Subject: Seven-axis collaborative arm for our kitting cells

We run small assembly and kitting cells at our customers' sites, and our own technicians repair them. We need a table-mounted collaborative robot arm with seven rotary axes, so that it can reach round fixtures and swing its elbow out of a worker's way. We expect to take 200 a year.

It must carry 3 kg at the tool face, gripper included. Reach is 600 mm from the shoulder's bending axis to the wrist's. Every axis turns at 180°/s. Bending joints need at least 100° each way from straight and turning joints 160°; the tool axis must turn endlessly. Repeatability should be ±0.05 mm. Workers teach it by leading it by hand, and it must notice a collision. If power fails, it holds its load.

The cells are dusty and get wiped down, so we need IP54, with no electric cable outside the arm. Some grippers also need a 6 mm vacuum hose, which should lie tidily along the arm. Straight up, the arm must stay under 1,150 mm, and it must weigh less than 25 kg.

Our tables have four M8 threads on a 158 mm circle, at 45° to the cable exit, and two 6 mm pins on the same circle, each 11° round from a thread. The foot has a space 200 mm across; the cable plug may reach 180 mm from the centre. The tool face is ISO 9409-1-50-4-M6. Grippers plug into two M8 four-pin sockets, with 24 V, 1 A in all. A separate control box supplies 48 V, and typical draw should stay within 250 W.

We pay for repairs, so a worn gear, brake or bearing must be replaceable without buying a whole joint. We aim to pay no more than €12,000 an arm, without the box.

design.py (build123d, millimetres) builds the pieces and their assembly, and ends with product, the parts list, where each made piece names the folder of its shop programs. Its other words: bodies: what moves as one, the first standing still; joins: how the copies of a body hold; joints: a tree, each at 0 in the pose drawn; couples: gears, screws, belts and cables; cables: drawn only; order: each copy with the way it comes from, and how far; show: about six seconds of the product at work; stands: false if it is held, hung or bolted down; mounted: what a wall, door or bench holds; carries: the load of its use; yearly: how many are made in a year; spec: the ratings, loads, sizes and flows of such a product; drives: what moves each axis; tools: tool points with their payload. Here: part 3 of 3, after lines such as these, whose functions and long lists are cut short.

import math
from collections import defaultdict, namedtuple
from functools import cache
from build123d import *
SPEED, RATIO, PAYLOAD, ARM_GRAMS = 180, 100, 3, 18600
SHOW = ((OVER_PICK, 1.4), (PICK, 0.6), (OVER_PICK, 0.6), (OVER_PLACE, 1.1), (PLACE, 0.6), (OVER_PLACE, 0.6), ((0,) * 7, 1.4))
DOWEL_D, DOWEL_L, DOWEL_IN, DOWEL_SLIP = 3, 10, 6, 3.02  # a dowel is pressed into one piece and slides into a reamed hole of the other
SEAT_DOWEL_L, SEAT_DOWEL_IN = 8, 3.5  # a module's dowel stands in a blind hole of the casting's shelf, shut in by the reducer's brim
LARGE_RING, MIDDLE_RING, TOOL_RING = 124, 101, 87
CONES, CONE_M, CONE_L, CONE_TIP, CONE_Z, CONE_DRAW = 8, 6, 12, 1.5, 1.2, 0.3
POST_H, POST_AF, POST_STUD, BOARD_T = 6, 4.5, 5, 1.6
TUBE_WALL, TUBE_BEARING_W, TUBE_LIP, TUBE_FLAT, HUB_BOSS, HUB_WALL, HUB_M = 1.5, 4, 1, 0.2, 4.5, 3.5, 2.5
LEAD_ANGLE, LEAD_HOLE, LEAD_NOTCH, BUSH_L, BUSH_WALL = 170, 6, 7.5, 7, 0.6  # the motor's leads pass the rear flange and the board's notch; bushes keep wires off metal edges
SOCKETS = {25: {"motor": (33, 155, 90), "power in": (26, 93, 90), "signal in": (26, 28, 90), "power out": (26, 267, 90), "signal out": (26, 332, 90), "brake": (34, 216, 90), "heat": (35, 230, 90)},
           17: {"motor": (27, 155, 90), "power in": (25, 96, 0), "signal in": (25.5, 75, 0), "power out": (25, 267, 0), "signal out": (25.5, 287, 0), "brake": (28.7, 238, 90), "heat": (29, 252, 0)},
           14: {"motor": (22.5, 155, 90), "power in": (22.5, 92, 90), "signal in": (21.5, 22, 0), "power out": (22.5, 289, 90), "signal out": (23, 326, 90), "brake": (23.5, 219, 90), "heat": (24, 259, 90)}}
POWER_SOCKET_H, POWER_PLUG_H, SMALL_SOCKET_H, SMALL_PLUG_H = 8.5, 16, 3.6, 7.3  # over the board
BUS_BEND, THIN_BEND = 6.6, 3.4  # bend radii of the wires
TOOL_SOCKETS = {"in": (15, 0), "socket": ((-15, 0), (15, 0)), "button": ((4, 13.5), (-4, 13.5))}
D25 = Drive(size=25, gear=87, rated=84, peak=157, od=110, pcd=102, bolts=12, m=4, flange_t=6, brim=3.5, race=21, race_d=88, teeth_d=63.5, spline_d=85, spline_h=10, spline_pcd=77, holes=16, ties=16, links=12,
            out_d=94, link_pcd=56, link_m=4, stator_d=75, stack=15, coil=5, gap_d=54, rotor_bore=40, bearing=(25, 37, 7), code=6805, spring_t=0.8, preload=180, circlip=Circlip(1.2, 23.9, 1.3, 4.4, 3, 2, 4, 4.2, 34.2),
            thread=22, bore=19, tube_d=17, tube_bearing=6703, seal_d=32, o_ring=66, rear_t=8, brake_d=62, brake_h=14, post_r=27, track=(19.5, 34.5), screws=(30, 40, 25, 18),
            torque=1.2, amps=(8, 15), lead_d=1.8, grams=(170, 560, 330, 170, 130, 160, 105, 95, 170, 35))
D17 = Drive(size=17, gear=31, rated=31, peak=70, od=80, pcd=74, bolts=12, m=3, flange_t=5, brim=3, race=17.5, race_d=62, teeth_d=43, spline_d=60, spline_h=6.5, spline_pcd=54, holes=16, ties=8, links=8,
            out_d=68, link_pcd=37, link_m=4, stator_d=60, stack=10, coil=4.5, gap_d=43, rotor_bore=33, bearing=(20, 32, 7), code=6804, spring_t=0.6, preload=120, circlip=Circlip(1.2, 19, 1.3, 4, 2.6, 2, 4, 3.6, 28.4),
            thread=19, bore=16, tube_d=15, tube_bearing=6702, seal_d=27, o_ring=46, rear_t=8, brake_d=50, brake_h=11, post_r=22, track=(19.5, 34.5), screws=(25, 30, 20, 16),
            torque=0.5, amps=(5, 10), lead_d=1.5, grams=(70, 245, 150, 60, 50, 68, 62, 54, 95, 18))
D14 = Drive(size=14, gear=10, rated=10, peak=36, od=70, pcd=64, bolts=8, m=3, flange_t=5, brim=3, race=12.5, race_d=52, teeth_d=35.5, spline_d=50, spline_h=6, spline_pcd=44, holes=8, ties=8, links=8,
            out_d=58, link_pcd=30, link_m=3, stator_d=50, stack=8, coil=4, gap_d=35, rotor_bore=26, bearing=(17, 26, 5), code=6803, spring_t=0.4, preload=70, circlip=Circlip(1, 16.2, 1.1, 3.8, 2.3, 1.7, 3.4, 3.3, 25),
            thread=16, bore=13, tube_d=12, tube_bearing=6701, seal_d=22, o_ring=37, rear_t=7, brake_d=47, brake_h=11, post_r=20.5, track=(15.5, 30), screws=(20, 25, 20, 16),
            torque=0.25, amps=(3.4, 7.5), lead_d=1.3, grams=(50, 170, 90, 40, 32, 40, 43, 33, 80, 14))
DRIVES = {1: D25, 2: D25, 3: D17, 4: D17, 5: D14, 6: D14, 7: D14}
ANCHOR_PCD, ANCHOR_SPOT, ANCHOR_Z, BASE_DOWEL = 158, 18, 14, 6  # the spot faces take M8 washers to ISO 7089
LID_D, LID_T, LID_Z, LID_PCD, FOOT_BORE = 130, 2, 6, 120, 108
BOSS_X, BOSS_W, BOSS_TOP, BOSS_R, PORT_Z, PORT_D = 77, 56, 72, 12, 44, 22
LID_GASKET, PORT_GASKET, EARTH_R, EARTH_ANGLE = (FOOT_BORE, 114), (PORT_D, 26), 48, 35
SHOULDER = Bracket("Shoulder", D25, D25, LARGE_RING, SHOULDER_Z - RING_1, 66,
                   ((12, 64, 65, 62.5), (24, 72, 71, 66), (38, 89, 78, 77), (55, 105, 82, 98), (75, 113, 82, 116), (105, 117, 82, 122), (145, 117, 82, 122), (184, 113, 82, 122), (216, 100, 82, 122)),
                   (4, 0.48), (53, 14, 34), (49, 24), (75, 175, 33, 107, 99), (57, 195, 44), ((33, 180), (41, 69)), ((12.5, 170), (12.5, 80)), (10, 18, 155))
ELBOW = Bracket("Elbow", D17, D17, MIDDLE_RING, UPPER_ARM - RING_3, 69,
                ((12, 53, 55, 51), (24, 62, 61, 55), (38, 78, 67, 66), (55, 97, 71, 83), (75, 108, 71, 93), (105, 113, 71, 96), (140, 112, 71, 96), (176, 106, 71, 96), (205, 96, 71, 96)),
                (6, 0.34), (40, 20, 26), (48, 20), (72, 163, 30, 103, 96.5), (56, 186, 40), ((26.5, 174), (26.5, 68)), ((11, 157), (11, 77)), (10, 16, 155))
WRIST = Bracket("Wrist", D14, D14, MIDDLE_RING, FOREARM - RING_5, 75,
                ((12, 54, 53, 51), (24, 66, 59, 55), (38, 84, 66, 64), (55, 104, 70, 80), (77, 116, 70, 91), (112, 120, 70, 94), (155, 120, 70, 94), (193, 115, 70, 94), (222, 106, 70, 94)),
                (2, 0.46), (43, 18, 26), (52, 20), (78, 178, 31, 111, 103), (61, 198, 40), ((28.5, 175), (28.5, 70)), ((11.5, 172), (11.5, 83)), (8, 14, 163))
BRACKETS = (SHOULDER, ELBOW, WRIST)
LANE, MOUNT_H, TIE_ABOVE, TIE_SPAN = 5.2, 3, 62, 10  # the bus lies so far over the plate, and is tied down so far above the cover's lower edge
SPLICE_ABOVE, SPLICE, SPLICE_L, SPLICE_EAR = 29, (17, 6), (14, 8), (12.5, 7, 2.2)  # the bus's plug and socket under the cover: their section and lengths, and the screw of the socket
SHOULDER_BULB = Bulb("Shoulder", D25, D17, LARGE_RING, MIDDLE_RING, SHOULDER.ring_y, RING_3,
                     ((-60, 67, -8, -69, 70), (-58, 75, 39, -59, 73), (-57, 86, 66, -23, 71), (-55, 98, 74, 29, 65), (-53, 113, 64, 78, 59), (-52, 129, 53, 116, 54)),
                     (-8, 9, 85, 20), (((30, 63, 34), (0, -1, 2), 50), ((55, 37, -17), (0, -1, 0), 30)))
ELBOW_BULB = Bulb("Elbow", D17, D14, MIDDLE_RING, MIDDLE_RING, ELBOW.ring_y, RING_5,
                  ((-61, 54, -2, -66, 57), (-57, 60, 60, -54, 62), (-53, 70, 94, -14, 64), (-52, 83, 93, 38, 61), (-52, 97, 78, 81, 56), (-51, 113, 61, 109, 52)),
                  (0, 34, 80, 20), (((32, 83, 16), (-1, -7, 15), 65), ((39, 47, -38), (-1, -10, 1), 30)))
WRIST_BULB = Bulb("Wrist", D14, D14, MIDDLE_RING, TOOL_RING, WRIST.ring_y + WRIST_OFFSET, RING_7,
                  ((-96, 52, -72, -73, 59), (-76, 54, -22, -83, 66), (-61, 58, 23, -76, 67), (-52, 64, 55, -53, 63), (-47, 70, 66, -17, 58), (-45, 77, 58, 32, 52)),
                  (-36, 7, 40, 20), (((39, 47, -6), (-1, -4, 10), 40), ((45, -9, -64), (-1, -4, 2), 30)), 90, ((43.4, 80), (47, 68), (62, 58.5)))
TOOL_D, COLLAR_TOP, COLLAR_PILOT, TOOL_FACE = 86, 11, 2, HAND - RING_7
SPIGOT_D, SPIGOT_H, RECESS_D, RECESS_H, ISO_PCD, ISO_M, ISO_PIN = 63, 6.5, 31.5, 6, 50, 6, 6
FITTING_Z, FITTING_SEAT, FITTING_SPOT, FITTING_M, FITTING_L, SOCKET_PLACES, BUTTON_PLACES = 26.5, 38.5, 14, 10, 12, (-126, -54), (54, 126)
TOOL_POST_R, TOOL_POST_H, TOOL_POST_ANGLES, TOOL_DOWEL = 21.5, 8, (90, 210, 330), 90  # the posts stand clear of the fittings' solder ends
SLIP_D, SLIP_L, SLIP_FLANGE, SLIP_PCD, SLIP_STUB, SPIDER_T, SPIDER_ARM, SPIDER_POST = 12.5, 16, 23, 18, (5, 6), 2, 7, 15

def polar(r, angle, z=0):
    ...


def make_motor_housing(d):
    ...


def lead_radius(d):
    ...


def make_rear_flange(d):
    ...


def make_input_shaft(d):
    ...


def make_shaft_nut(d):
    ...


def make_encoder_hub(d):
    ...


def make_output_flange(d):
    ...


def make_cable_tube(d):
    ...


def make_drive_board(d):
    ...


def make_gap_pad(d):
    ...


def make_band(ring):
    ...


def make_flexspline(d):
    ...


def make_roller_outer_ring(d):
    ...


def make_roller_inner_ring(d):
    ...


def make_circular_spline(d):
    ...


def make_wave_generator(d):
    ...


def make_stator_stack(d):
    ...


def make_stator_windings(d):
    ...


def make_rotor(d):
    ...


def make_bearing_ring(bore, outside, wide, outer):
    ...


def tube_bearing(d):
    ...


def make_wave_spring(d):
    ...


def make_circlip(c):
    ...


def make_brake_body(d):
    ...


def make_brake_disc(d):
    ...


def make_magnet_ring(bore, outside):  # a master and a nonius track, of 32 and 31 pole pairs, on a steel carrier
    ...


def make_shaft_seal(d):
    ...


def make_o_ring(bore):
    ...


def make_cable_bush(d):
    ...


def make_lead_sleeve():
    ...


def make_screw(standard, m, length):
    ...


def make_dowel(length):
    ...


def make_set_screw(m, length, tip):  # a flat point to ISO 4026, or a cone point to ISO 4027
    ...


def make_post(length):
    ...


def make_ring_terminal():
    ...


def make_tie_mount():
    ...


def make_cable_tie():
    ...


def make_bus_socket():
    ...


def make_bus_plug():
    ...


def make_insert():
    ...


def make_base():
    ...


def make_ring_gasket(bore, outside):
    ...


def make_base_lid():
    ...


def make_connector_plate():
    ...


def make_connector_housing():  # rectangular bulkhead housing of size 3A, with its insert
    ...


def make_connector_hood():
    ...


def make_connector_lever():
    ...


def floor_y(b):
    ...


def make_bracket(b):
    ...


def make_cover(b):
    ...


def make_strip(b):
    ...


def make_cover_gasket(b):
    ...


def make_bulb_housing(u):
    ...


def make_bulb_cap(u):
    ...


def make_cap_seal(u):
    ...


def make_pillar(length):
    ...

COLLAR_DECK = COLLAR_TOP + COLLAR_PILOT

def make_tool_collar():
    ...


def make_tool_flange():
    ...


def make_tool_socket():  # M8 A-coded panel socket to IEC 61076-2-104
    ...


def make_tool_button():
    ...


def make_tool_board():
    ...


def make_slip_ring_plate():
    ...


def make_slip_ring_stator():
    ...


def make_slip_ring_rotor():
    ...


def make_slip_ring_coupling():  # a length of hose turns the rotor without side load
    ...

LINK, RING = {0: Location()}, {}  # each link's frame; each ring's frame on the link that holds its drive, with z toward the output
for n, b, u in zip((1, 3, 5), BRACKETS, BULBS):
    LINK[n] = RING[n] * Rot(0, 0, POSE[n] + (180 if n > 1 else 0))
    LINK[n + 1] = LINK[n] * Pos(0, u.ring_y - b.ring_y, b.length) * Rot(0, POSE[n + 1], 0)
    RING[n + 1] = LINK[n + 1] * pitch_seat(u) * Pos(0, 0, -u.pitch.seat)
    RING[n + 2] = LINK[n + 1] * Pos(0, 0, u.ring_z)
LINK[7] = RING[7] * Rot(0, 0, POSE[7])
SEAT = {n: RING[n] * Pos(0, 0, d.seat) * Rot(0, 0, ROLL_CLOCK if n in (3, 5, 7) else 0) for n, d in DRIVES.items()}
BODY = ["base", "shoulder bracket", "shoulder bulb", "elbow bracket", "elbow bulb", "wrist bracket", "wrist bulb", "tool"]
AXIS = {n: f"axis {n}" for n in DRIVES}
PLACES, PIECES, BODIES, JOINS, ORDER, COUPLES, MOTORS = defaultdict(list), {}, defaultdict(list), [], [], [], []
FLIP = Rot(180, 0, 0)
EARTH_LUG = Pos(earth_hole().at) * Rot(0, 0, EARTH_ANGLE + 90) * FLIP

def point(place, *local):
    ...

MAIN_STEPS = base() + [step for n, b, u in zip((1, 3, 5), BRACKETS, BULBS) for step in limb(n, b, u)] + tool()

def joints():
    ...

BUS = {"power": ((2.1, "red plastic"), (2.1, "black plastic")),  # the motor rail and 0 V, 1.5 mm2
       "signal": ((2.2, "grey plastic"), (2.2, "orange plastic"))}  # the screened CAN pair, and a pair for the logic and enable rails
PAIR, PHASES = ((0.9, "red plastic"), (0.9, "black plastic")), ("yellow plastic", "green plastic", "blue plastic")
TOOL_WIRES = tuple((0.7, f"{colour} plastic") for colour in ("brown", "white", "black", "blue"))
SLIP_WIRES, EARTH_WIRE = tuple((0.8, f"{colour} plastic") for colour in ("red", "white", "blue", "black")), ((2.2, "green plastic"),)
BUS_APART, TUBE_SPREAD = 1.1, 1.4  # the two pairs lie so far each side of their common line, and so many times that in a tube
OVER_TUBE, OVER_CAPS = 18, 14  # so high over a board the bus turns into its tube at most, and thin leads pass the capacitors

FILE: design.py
ACROSS_BULB = {2: {"power": ((3, 60, 44),), "signal": ((14, 46, 40), (4, 12, 46))},  # corners of the bus between a bulb's two boards
               4: {"power": ((-27, 37, 29),), "signal": ((-27, 30, 23),)}, 6: {"power": ((-26, -11, -8),), "signal": ((-17, -33, -6),)}}
BOARD = {n: SEAT[n] * Pos(0, 0, d.board_z - BOARD_T) * FLIP for n, d in DRIVES.items()}  # each on its rear face


def harness(wires, radius, corners):
    """A bundle of like wires along (body, place) corners, which are rounded; it twists only on long straights."""
    points, through = [place.position for _, place in corners], []
    ways = [(b - a).normalized() for a, b in zip(points, points[1:])]
    side = ways[0].cross(ways[1]).normalized()
    through.append((corners[0][0], points[0], ways[0], side))
    for (body, _), at, before, after in zip(corners[1:], points[1:], ways, ways[1:]):
        normal, angle = before.cross(after).normalized(), before.get_angle(after)
        reach = radius * math.tan(math.radians(angle / 2))
        start, centre = at - before * reach, at - before * reach + normal.cross(before) * radius
        if (start - through[-1][1]).length > 25:
            side = normal if normal.dot(side) >= 0 else -normal
        for turn in (0, angle / 2, angle) if angle > 30 else (0, angle):
            spoke, along, beside = (v.rotate(Axis((0, 0, 0), normal), turn) for v in (start - centre, before, side))
            through += [(body, centre + spoke, along, beside)] * ((centre + spoke - through[-1][1]).length > 0.3)
        side = beside
    through += [(corners[-1][0], points[-1], ways[-1], side)] * ((points[-1] - through[-1][1]).length > 0.3)
    lay = (wires[0][0] + 0.05) / (2 * math.sin(math.pi / len(wires))) if len(wires) > 1 else 0
    spots = [polar(lay, k * 360 / len(wires)) for k in range(len(wires))]
    return [{"d": d, "finish": finish, "through": [[body, [round(v, 3) for v in at + beside * spot.X + along.cross(beside) * spot.Y], [round(v, 4) for v in along]] for body, at, along, beside in through]}
            for spot, (d, finish) in zip(spots, wires)]


def on_board(n, *spots):
    return [(BODY[n - n % 2], BOARD[n] * Pos(*spot)) for spot in spots]


def plug(n, name, rise):
    """From a socket of drive board n, straight through its plug, to a corner so far beyond."""
    seat, top = (POWER_SOCKET_H, POWER_PLUG_H) if name.startswith(("power", "motor")) else (SMALL_SOCKET_H, SMALL_PLUG_H)
    return on_board(n, *(polar(*SOCKETS[DRIVES[n].size][name][:2], height) for height in (seat, top + rise)))


def into_tube(n, name, far_end):
    """From a bus socket over the encoder hub into the cable tube, in line with the corner at its far end."""
    start, corner = plug(n, name, BUS_BEND)
    beside, over = ((BOARD[n].inverse() * place).position for _, place in (far_end, corner))
    return [start, corner, *on_board(n, (beside.X, beside.Y, min(over.Z, OVER_TUBE)))]


def bus_leads():
    out = []
    for (kind, wires), k in zip(BUS.items(), (BUS_APART, -BUS_APART)):
        inlet = plug(1, f"{kind} in", BUS_BEND if k > 0 else BUS_BEND + 4)
        port = [("base", Pos(x, -3 * k, z)) for x, z in ((BOSS_X - 5, PORT_Z), (FOOT_BORE / 2 - 2, PORT_Z), (FOOT_BORE / 2 - 6, inlet[1][1].position.Z))]
        out += harness(wires, BUS_BEND, port + inlet[::-1])
        for n, b in zip((1, 3, 5), BRACKETS):
            lane, splice = floor_y(b) - LANE + k, b.cover[0] + SPLICE_ABOVE
            down = [(BODY[n], LINK[n] * Pos(0, y, z)) for y, z in ((lane, splice), (lane, b.cover[0] + 18 + k), (-50, 44 + k), (TUBE_SPREAD * k, 22 + k))]
            up = [(BODY[n], LINK[n] * Pos(0, lane, z)) for z in (splice + sum(SPLICE_L), b.length - TUBE_SPREAD * k)]
            across_bulb = [(BODY[n + 1], LINK[n + 1] * Pos(spot)) for spot in ACROSS_BULB[n + 1][kind]]
            out += harness(wires, BUS_BEND, down + into_tube(n, f"{kind} out", down[-1])[::-1]) + harness(wires, BUS_BEND, up + into_tube(n + 1, f"{kind} in", up[-1])[::-1])
            out += harness(wires, BUS_BEND, plug(n + 1, f"{kind} out", BUS_BEND) + across_bulb + plug(n + 2, f"{kind} in", BUS_BEND)[::-1])
    return out


def module_leads(n):
    """Motor, thermistor and brake leads, through the board's notch to their sockets."""
    d, notch = DRIVES[n], Rot(0, 0, -LEAD_ANGLE)
    level, edge, bend = d.board_z - BOARD_T, d.board_d / 2, 3.7 * d.lead_d

    def through_notch(start, inward, beside, top):
        spots = ((lead_radius(d) + inward, beside / 2, level - start), (lead_radius(d) + inward, beside / 2, level - d.back + 4), (edge - 5 + inward, beside, -4), (edge - 5 + inward, beside, top))
        return on_board(n, *((notch * Pos(spot)).position for spot in spots))

    high, heat = OVER_CAPS + 2, SOCKETS[d.size]["heat"][1]
    brake = on_board(n, *((notch * Pos(r, 3.6, z)).position for r, z in ((min(d.brake_d / 2 - 1, edge - 4), level - d.back + 4), (edge - 4, -4), (edge - 4, OVER_CAPS))))
    return (harness([(d.lead_d, colour) for colour in PHASES], bend, through_notch(d.rear + 1, 0, 0, POWER_PLUG_H + bend - 1) + plug(n, "motor", bend - 1)[::-1])
            + harness(PAIR, THIN_BEND, through_notch(d.rear + 1, -1, 2.2, high) + on_board(n, polar(edge - 1.5, (heat - LEAD_ANGLE + 360) / 2 + 5, high)) + plug(n, "heat", high - SMALL_PLUG_H)[::-1])
            + harness(PAIR, THIN_BEND, brake + plug(n, "brake", OVER_CAPS - SMALL_PLUG_H)[::-1]))


def cables():
    lug, bend = ((EARTH_LUG * Pos(x, 0, 2.2)).position for x in (17, 25))
    out = bus_leads() + [lead for n in DRIVES for lead in module_leads(n)]
    out += harness(EARTH_WIRE, BUS_BEND, [("base", Pos(spot)) for spot in (lug, bend, (bend.X, bend.Y, PORT_Z + 6), (EARTH_R, 0, PORT_Z + 6), (BOSS_X - 5, 0, PORT_Z + 6))])
    slip_ring, deck = SPIDER_POST + SPIDER_T + SLIP_L, COLLAR_DECK + TOOL_POST_H
    out += harness(SLIP_WIRES, THIN_BEND, plug(7, "signal out", slip_ring + 5 - SMALL_PLUG_H) + on_board(7, (0, 0, slip_ring + 5), (0, 0, slip_ring)))
    out += harness(SLIP_WIRES, THIN_BEND, [("tool", place) for place in (BOARD[7] * Pos(0, 0, SPIDER_POST + SPIDER_T - SLIP_STUB[1]), LINK[7] * Pos(0, 0, deck - 2.2), LINK[7] * Pos(TOOL_SOCKETS["in"][0] - 4, 0, deck - 2.2))])
    top = deck + BOARD_T + SMALL_PLUG_H + THIN_BEND + 0.5
    for wires, spots, angles in ((TOOL_WIRES, TOOL_SOCKETS["socket"], SOCKET_PLACES), (PAIR, TOOL_SOCKETS["button"], BUTTON_PLACES)):
        for at, angle in zip(spots, angles):  # a loop under the dome lets the flange be lifted to reach the plugs
            way_out = ((*at, deck + BOARD_T + SMALL_SOCKET_H), (*at, top), polar(6, angle, top), polar(6, angle, FITTING_Z), polar(FITTING_SEAT - FITTING_L - 3, angle, FITTING_Z))
            out += harness(wires, THIN_BEND, [("tool", LINK[7] * Pos(spot)) for spot in way_out])
    return out


def copies(name, shape):
    return [place * shape for place in PLACES[name]]


if __name__ == "__main__":
    assembly = Compound(children=[
        *copies("Base", make_base()),  # Base
        *copies("Connector gasket", make_ring_gasket(*PORT_GASKET)),  # Connector gasket
        *copies("Lid gasket", make_ring_gasket(*LID_GASKET)),  # Lid gasket
        *copies("Motor housing 25", make_motor_housing(D25)),  # Motor housing 25
        *copies("Rear flange 25", make_rear_flange(D25)),  # Rear flange 25
        *copies("Input shaft 25", make_input_shaft(D25)),  # Input shaft 25
        *copies("Output flange 25", make_output_flange(D25)),  # Output flange 25
        *copies("Cable tube 25", make_cable_tube(D25)),  # Cable tube 25
        *copies("Shaft nut 25", make_shaft_nut(D25)),  # Shaft nut 25
        *copies("Encoder hub 25", make_encoder_hub(D25)),  # Encoder hub 25
        *copies("Drive board 25", make_drive_board(D25)),  # Drive board 25
        *copies("Gap pad 25", make_gap_pad(D25)),  # Gap pad 25
        *copies("Connector plate", make_connector_plate()),  # Connector plate
        *copies("Base lid", make_base_lid()),  # Base lid

        *copies("Shoulder bracket", make_bracket(SHOULDER)),  # Shoulder bracket
        *copies("Shoulder bulb housing", make_bulb_housing(SHOULDER_BULB)),  # Shoulder bulb housing
        *copies("Shoulder bulb cap", make_bulb_cap(SHOULDER_BULB)),  # Shoulder bulb cap
        *copies("Motor housing 17", make_motor_housing(D17)),  # Motor housing 17
        *copies("Rear flange 17", make_rear_flange(D17)),  # Rear flange 17
        *copies("Input shaft 17", make_input_shaft(D17)),  # Input shaft 17
        *copies("Output flange 17", make_output_flange(D17)),  # Output flange 17
        *copies("Cable tube 17", make_cable_tube(D17)),  # Cable tube 17
        *copies("Shaft nut 17", make_shaft_nut(D17)),  # Shaft nut 17
        *copies("Encoder hub 17", make_encoder_hub(D17)),  # Encoder hub 17
        *copies("Drive board 17", make_drive_board(D17)),  # Drive board 17
        *copies("Gap pad 17", make_gap_pad(D17)),  # Gap pad 17
        *copies("Shoulder cover", make_cover(SHOULDER)),  # Shoulder cover
        *copies("Shoulder cover gasket", make_cover_gasket(SHOULDER)),  # Shoulder cover gasket
        *copies("Large ring", make_band(LARGE_RING)),  # Large ring
        *copies("Shoulder strip", make_strip(SHOULDER)),  # Shoulder strip
        *copies("Elbow bracket", make_bracket(ELBOW)),  # Elbow bracket
        *copies("Elbow bulb housing", make_bulb_housing(ELBOW_BULB)),  # Elbow bulb housing
        *copies("Elbow bulb cap", make_bulb_cap(ELBOW_BULB)),  # Elbow bulb cap
        *copies("Motor housing 14", make_motor_housing(D14)),  # Motor housing 14
        *copies("Rear flange 14", make_rear_flange(D14)),  # Rear flange 14
        *copies("Input shaft 14", make_input_shaft(D14)),  # Input shaft 14
        *copies("Output flange 14", make_output_flange(D14)),  # Output flange 14
        *copies("Cable tube 14", make_cable_tube(D14)),  # Cable tube 14
        *copies("Shaft nut 14", make_shaft_nut(D14)),  # Shaft nut 14
        *copies("Encoder hub 14", make_encoder_hub(D14)),  # Encoder hub 14
        *copies("Drive board 14", make_drive_board(D14)),  # Drive board 14
        *copies("Gap pad 14", make_gap_pad(D14)),  # Gap pad 14
        *copies("Elbow cover", make_cover(ELBOW)),  # Elbow cover
        *copies("Elbow cover gasket", make_cover_gasket(ELBOW)),  # Elbow cover gasket
        *copies("Middle ring", make_band(MIDDLE_RING)),  # Middle ring
        *copies("Elbow strip", make_strip(ELBOW)),  # Elbow strip
        *copies("Wrist bracket", make_bracket(WRIST)),  # Wrist bracket
        *copies("Wrist bulb housing", make_bulb_housing(WRIST_BULB)),  # Wrist bulb housing
        *copies("Wrist bulb cap", make_bulb_cap(WRIST_BULB)),  # Wrist bulb cap
        *copies("Slip ring plate", make_slip_ring_plate()),  # Slip ring plate
        *copies("Wrist cover", make_cover(WRIST)),  # Wrist cover
        *copies("Wrist cover gasket", make_cover_gasket(WRIST)),  # Wrist cover gasket
        *copies("Wrist strip", make_strip(WRIST)),  # Wrist strip
        *copies("Tool collar", make_tool_collar()),  # Tool collar
        *copies("Tool flange", make_tool_flange()),  # Tool flange
        *copies("Tool ring", make_band(TOOL_RING)),  # Tool ring
        *copies("Tool board", make_tool_board()),  # Tool board
        *copies("Connector housing", make_connector_housing()),  # Connector housing
        *copies("Connector hood", make_connector_hood()),  # Connector hood
        *copies("Connector lever", make_connector_lever()),  # Connector lever
        *copies("Ring terminal", make_ring_terminal()),  # Ring terminal
        *copies("Flexspline 25", make_flexspline(D25)),  # Flexspline 25
        *copies("Roller outer ring 25", make_roller_outer_ring(D25)),  # Roller outer ring 25
        *copies("Roller inner ring 25", make_roller_inner_ring(D25)),  # Roller inner ring 25
        *copies("Circular spline 25", make_circular_spline(D25)),  # Circular spline 25
        *copies("Wave generator 25", make_wave_generator(D25)),  # Wave generator 25
        *copies("Stator stack 25", make_stator_stack(D25)),  # Stator stack 25
        *copies("Stator windings 25", make_stator_windings(D25)),  # Stator windings 25
        *copies("Rotor 25", make_rotor(D25)),  # Rotor 25
        *copies("Brake body 25", make_brake_body(D25)),  # Brake body 25
        *copies("Brake disc 25", make_brake_disc(D25)),  # Brake disc 25
        *copies("Wave spring 25", make_wave_spring(D25)),  # Wave spring 25
        *copies("Circlip 25", make_circlip(D25.circlip)),  # Circlip 25
        *copies("Bearing 6703 outer ring", make_bearing_ring(*tube_bearing(D25), True)),  # Bearing 6703 outer ring
        *copies("Bearing 6703 inner ring", make_bearing_ring(*tube_bearing(D25), False)),  # Bearing 6703 inner ring
        *copies("Bearing 6805 outer ring", make_bearing_ring(*D25.bearing, True)),  # Bearing 6805 outer ring
        *copies("Bearing 6805 inner ring", make_bearing_ring(*D25.bearing, False)),  # Bearing 6805 inner ring
        *copies("Shaft seal 25", make_shaft_seal(D25)),  # Shaft seal 25
        *copies("Magnet ring 34.5", make_magnet_ring(*D25.track)),  # Magnet ring 34.5
        *copies("O-ring 66x1", make_o_ring(D25.o_ring)),  # O-ring 66x1
        *copies("O-ring 90x1", make_o_ring(D25.brim_ring)),  # O-ring 90x1
        *copies("Dowel", make_dowel(DOWEL_L)),  # Dowel
        *copies("Seat dowel", make_dowel(SEAT_DOWEL_L)),  # Seat dowel
        *copies("Cable bush 25", make_cable_bush(D25)),  # Cable bush 25
        *copies("Lead sleeve", make_lead_sleeve()),  # Lead sleeve
        *copies("Post 6", make_post(POST_H)),  # Post 6
        *copies("Post 8", make_post(TOOL_POST_H)),  # Post 8
        *copies("Post 15", make_post(SPIDER_POST)),  # Post 15
        *copies("Shoulder cap seal", make_cap_seal(SHOULDER_BULB)),  # Shoulder cap seal
        *copies("Pillar 50", make_pillar(50)),  # Pillar 50
        *copies("Pillar 30", make_pillar(30)),  # Pillar 30
        *copies("Flexspline 17", make_flexspline(D17)),  # Flexspline 17
        *copies("Roller outer ring 17", make_roller_outer_ring(D17)),  # Roller outer ring 17
        *copies("Roller inner ring 17", make_roller_inner_ring(D17)),  # Roller inner ring 17
        *copies("Circular spline 17", make_circular_spline(D17)),  # Circular spline 17
        *copies("Wave generator 17", make_wave_generator(D17)),  # Wave generator 17
        *copies("Stator stack 17", make_stator_stack(D17)),  # Stator stack 17
        *copies("Stator windings 17", make_stator_windings(D17)),  # Stator windings 17
        *copies("Rotor 17", make_rotor(D17)),  # Rotor 17
        *copies("Brake body 17", make_brake_body(D17)),  # Brake body 17
        *copies("Brake disc 17", make_brake_disc(D17)),  # Brake disc 17
        *copies("Wave spring 17", make_wave_spring(D17)),  # Wave spring 17
        *copies("Circlip 20", make_circlip(D17.circlip)),  # Circlip 20
        *copies("Bearing 6702 outer ring", make_bearing_ring(*tube_bearing(D17), True)),  # Bearing 6702 outer ring
        *copies("Bearing 6702 inner ring", make_bearing_ring(*tube_bearing(D17), False)),  # Bearing 6702 inner ring
        *copies("Bearing 6804 outer ring", make_bearing_ring(*D17.bearing, True)),  # Bearing 6804 outer ring
        *copies("Bearing 6804 inner ring", make_bearing_ring(*D17.bearing, False)),  # Bearing 6804 inner ring
        *copies("Shaft seal 17", make_shaft_seal(D17)),  # Shaft seal 17
        *copies("O-ring 46x1", make_o_ring(D17.o_ring)),  # O-ring 46x1
        *copies("O-ring 64x1", make_o_ring(D17.brim_ring)),  # O-ring 64x1
        *copies("Cable bush 17", make_cable_bush(D17)),  # Cable bush 17
        *copies("Insert", make_insert()),  # Insert
        *copies("Bus socket", make_bus_socket()),  # Bus socket
        *copies("Bus plug", make_bus_plug()),  # Bus plug
        *copies("Tie mount", make_tie_mount()),  # Tie mount
        *copies("Cable tie", make_cable_tie()),  # Cable tie
        *copies("Elbow cap seal", make_cap_seal(ELBOW_BULB)),  # Elbow cap seal
        *copies("Pillar 65", make_pillar(65)),  # Pillar 65
        *copies("Flexspline 14", make_flexspline(D14)),  # Flexspline 14
        *copies("Roller outer ring 14", make_roller_outer_ring(D14)),  # Roller outer ring 14
        *copies("Roller inner ring 14", make_roller_inner_ring(D14)),  # Roller inner ring 14
        *copies("Circular spline 14", make_circular_spline(D14)),  # Circular spline 14
        *copies("Wave generator 14", make_wave_generator(D14)),  # Wave generator 14
        *copies("Stator stack 14", make_stator_stack(D14)),  # Stator stack 14
        *copies("Stator windings 14", make_stator_windings(D14)),  # Stator windings 14
        *copies("Rotor 14", make_rotor(D14)),  # Rotor 14
        *copies("Brake body 14", make_brake_body(D14)),  # Brake body 14
        *copies("Brake disc 14", make_brake_disc(D14)),  # Brake disc 14
        *copies("Wave spring 14", make_wave_spring(D14)),  # Wave spring 14
        *copies("Circlip 17", make_circlip(D14.circlip)),  # Circlip 17
        *copies("Bearing 6701 outer ring", make_bearing_ring(*tube_bearing(D14), True)),  # Bearing 6701 outer ring
        *copies("Bearing 6701 inner ring", make_bearing_ring(*tube_bearing(D14), False)),  # Bearing 6701 inner ring
        *copies("Bearing 6803 outer ring", make_bearing_ring(*D14.bearing, True)),  # Bearing 6803 outer ring
        *copies("Bearing 6803 inner ring", make_bearing_ring(*D14.bearing, False)),  # Bearing 6803 inner ring
        *copies("Shaft seal 14", make_shaft_seal(D14)),  # Shaft seal 14
        *copies("Magnet ring 30", make_magnet_ring(*D14.track)),  # Magnet ring 30
        *copies("O-ring 37x1", make_o_ring(D14.o_ring)),  # O-ring 37x1
        *copies("O-ring 54x1", make_o_ring(D14.brim_ring)),  # O-ring 54x1
        *copies("Cable bush 14", make_cable_bush(D14)),  # Cable bush 14
        *copies("Wrist cap seal", make_cap_seal(WRIST_BULB)),  # Wrist cap seal
        *copies("Pillar 40", make_pillar(40)),  # Pillar 40
        *copies("Slip ring stator", make_slip_ring_stator()),  # Slip ring stator
        *copies("Slip ring rotor", make_slip_ring_rotor()),  # Slip ring rotor
        *copies("Slip ring coupling", make_slip_ring_coupling()),  # Slip ring coupling
        *copies("Tool socket", make_tool_socket()),  # Tool socket
        *copies("Tool button", make_tool_button()),  # Tool button
        *copies("Cap screw M4x6", make_screw("ISO4762", 4, 6)),  # Cap screw M4x6
        *copies("Countersunk screw M3x8", make_screw("ISO10642", 3, 8)),  # Countersunk screw M3x8
        *copies("Cap screw M2.5x18", make_screw("ISO4762", 2.5, 18)),  # Cap screw M2.5x18
        *copies("Cap screw M4x30", make_screw("ISO4762", 4, 30)),  # Cap screw M4x30
        *copies("Cap screw M4x25", make_screw("ISO4762", 4, 25)),  # Cap screw M4x25
        *copies("Cap screw M2.5x6", make_screw("ISO4762", 2.5, 6)),  # Cap screw M2.5x6
        *copies("Cap screw M4x40", make_screw("ISO4762", 4, 40)),  # Cap screw M4x40
        *copies("Countersunk screw M3x10", make_screw("ISO10642", 3, 10)),  # Countersunk screw M3x10
        *copies("Button screw M3x6", make_screw("ISO7380", 3, 6)),  # Button screw M3x6
        *copies("Cap screw M2.5x16", make_screw("ISO4762", 2.5, 16)),  # Cap screw M2.5x16
        *copies("Cap screw M3x25", make_screw("ISO4762", 3, 25)),  # Cap screw M3x25
        *copies("Cap screw M3x20", make_screw("ISO4762", 3, 20)),  # Cap screw M3x20
        *copies("Cap screw M3x30", make_screw("ISO4762", 3, 30)),  # Cap screw M3x30
        *copies("Cap screw M3x8", make_screw("ISO4762", 3, 8)),  # Cap screw M3x8
        *copies("Cap screw M4x16", make_screw("ISO4762", 4, 16)),  # Cap screw M4x16
        *copies("Cap screw M3x16", make_screw("ISO4762", 3, 16)),  # Cap screw M3x16
        *copies("Cap screw M2x4", make_screw("ISO4762", 2, 4)),  # Cap screw M2x4
        *copies("Cap screw M3x12", make_screw("ISO4762", 3, 12)),  # Cap screw M3x12
        *copies("Cap screw M3x6", make_screw("ISO4762", 3, 6)),  # Cap screw M3x6
        *copies("Cap screw M2.5x5", make_screw("ISO4762", 2.5, 5)),  # Cap screw M2.5x5
        *copies("Set screw M2.5x4", make_set_screw(HUB_M, 4, 1.5)),  # Set screw M2.5x4
        *copies("Cone screw M6x12", make_set_screw(CONE_M, CONE_L, CONE_TIP)),  # Cone screw M6x12
    ])

product = {
    "name": "Seven-axis collaborative robot arm, 3 kg, 600 mm",
    "yearly": 200,
    "pieces": PIECES,
    "bodies": {name: BODIES[name] for name in (*BODY, *(f"rotor {n}" for n in DRIVES))},
    "joins": JOINS,
    "joints": list(joints()),
    "couples": COUPLES,
    "drives": MOTORS,
    "tools": [{"on": "Tool flange-1", "at": point(LINK[7], 0, 0, TOOL_FACE), "payload_kg": PAYLOAD}],
    # Rails: three of 48 V from the control box, with one 0 V. They run with the CAN pair from the base connector board to board through every joint.
    # Motor rail, 12 A (25 A for 2 s; the controller keeps the sum of the axes under that): the bridges only. The stop button's first channel opens its contactor; the box's brake chopper lies on the arm's side of that and holds it under 54 V.
    # Enable rail, fused at 1 A: the only supply of the brakes and, through a 12 V converter, of the gate drivers, and no motor can feed it. The stop button's second channel opens it, which takes off all torque and closes every brake without a processor.
    # The box's hold-to-release button feeds it with the motor rail open, so that one person can free an axis and move it by hand. An electrolytic on boards 1 and 2 keeps it from ringing when a contact closes it.
    # Logic rail, fused at 1 A ahead of all its wires and the slip ring, and not opened by a stop: each board makes 5 V and 3.3 V for its processor, crystal-clocked CAN and two encoder sensors, one on each side under its magnet ring.
    # So the joints count their turns through a stop; the box stores them, and at power-up takes the turn nearest to the stored angle. A board's service light is seen only with the cap or lid off.
    # Motors 1 and 2 (8 A, peak 15), 3 and 4 (5 A, peak 10), 5 to 7 (3.4 A, peak 7.5): three leads (AWG 18, 20, 22) to their own board's bridge, and two from the thermistor; motor and bus plugs bear 15 A, peak 30.
    # Brakes: two leads to that board's switch, which opens them one after another with 0.17 A and holds them with 2 W.
    # The tool board makes 24 V, 1 A from the logic rail for the two sockets (one output and one input each), and reads the two teaching buttons. The connector's earth pin is wired to a masked screw in the base.
    # Each module gets its bus leads on the bench; they meet at the plug under each bracket's cover. The boards' plugs, and the slack that lets the wires twist in the tubes, are not drawn
    "cables": cables(),
    "order": ORDER + MAIN_STEPS,
    "show": [{"move": {AXIS[n]: angle for n, angle in zip(DRIVES, angles)}, "seconds": seconds} for angles, seconds in SHOW],
    "carries": [{"on": ["Tool flange-1"], "newtons": round(PAYLOAD * 9.81)}],
    "stands": False,
    "mounted": ["Base-1"],
    "spec": {"grams": ARM_GRAMS, "volts": 48, "watts": 250, "ip": 54, "mates": [["Tool flange-1", f"PCD {ISO_PCD}"], ["Base-1", f"PCD {ANCHOR_PCD}"]]},
}
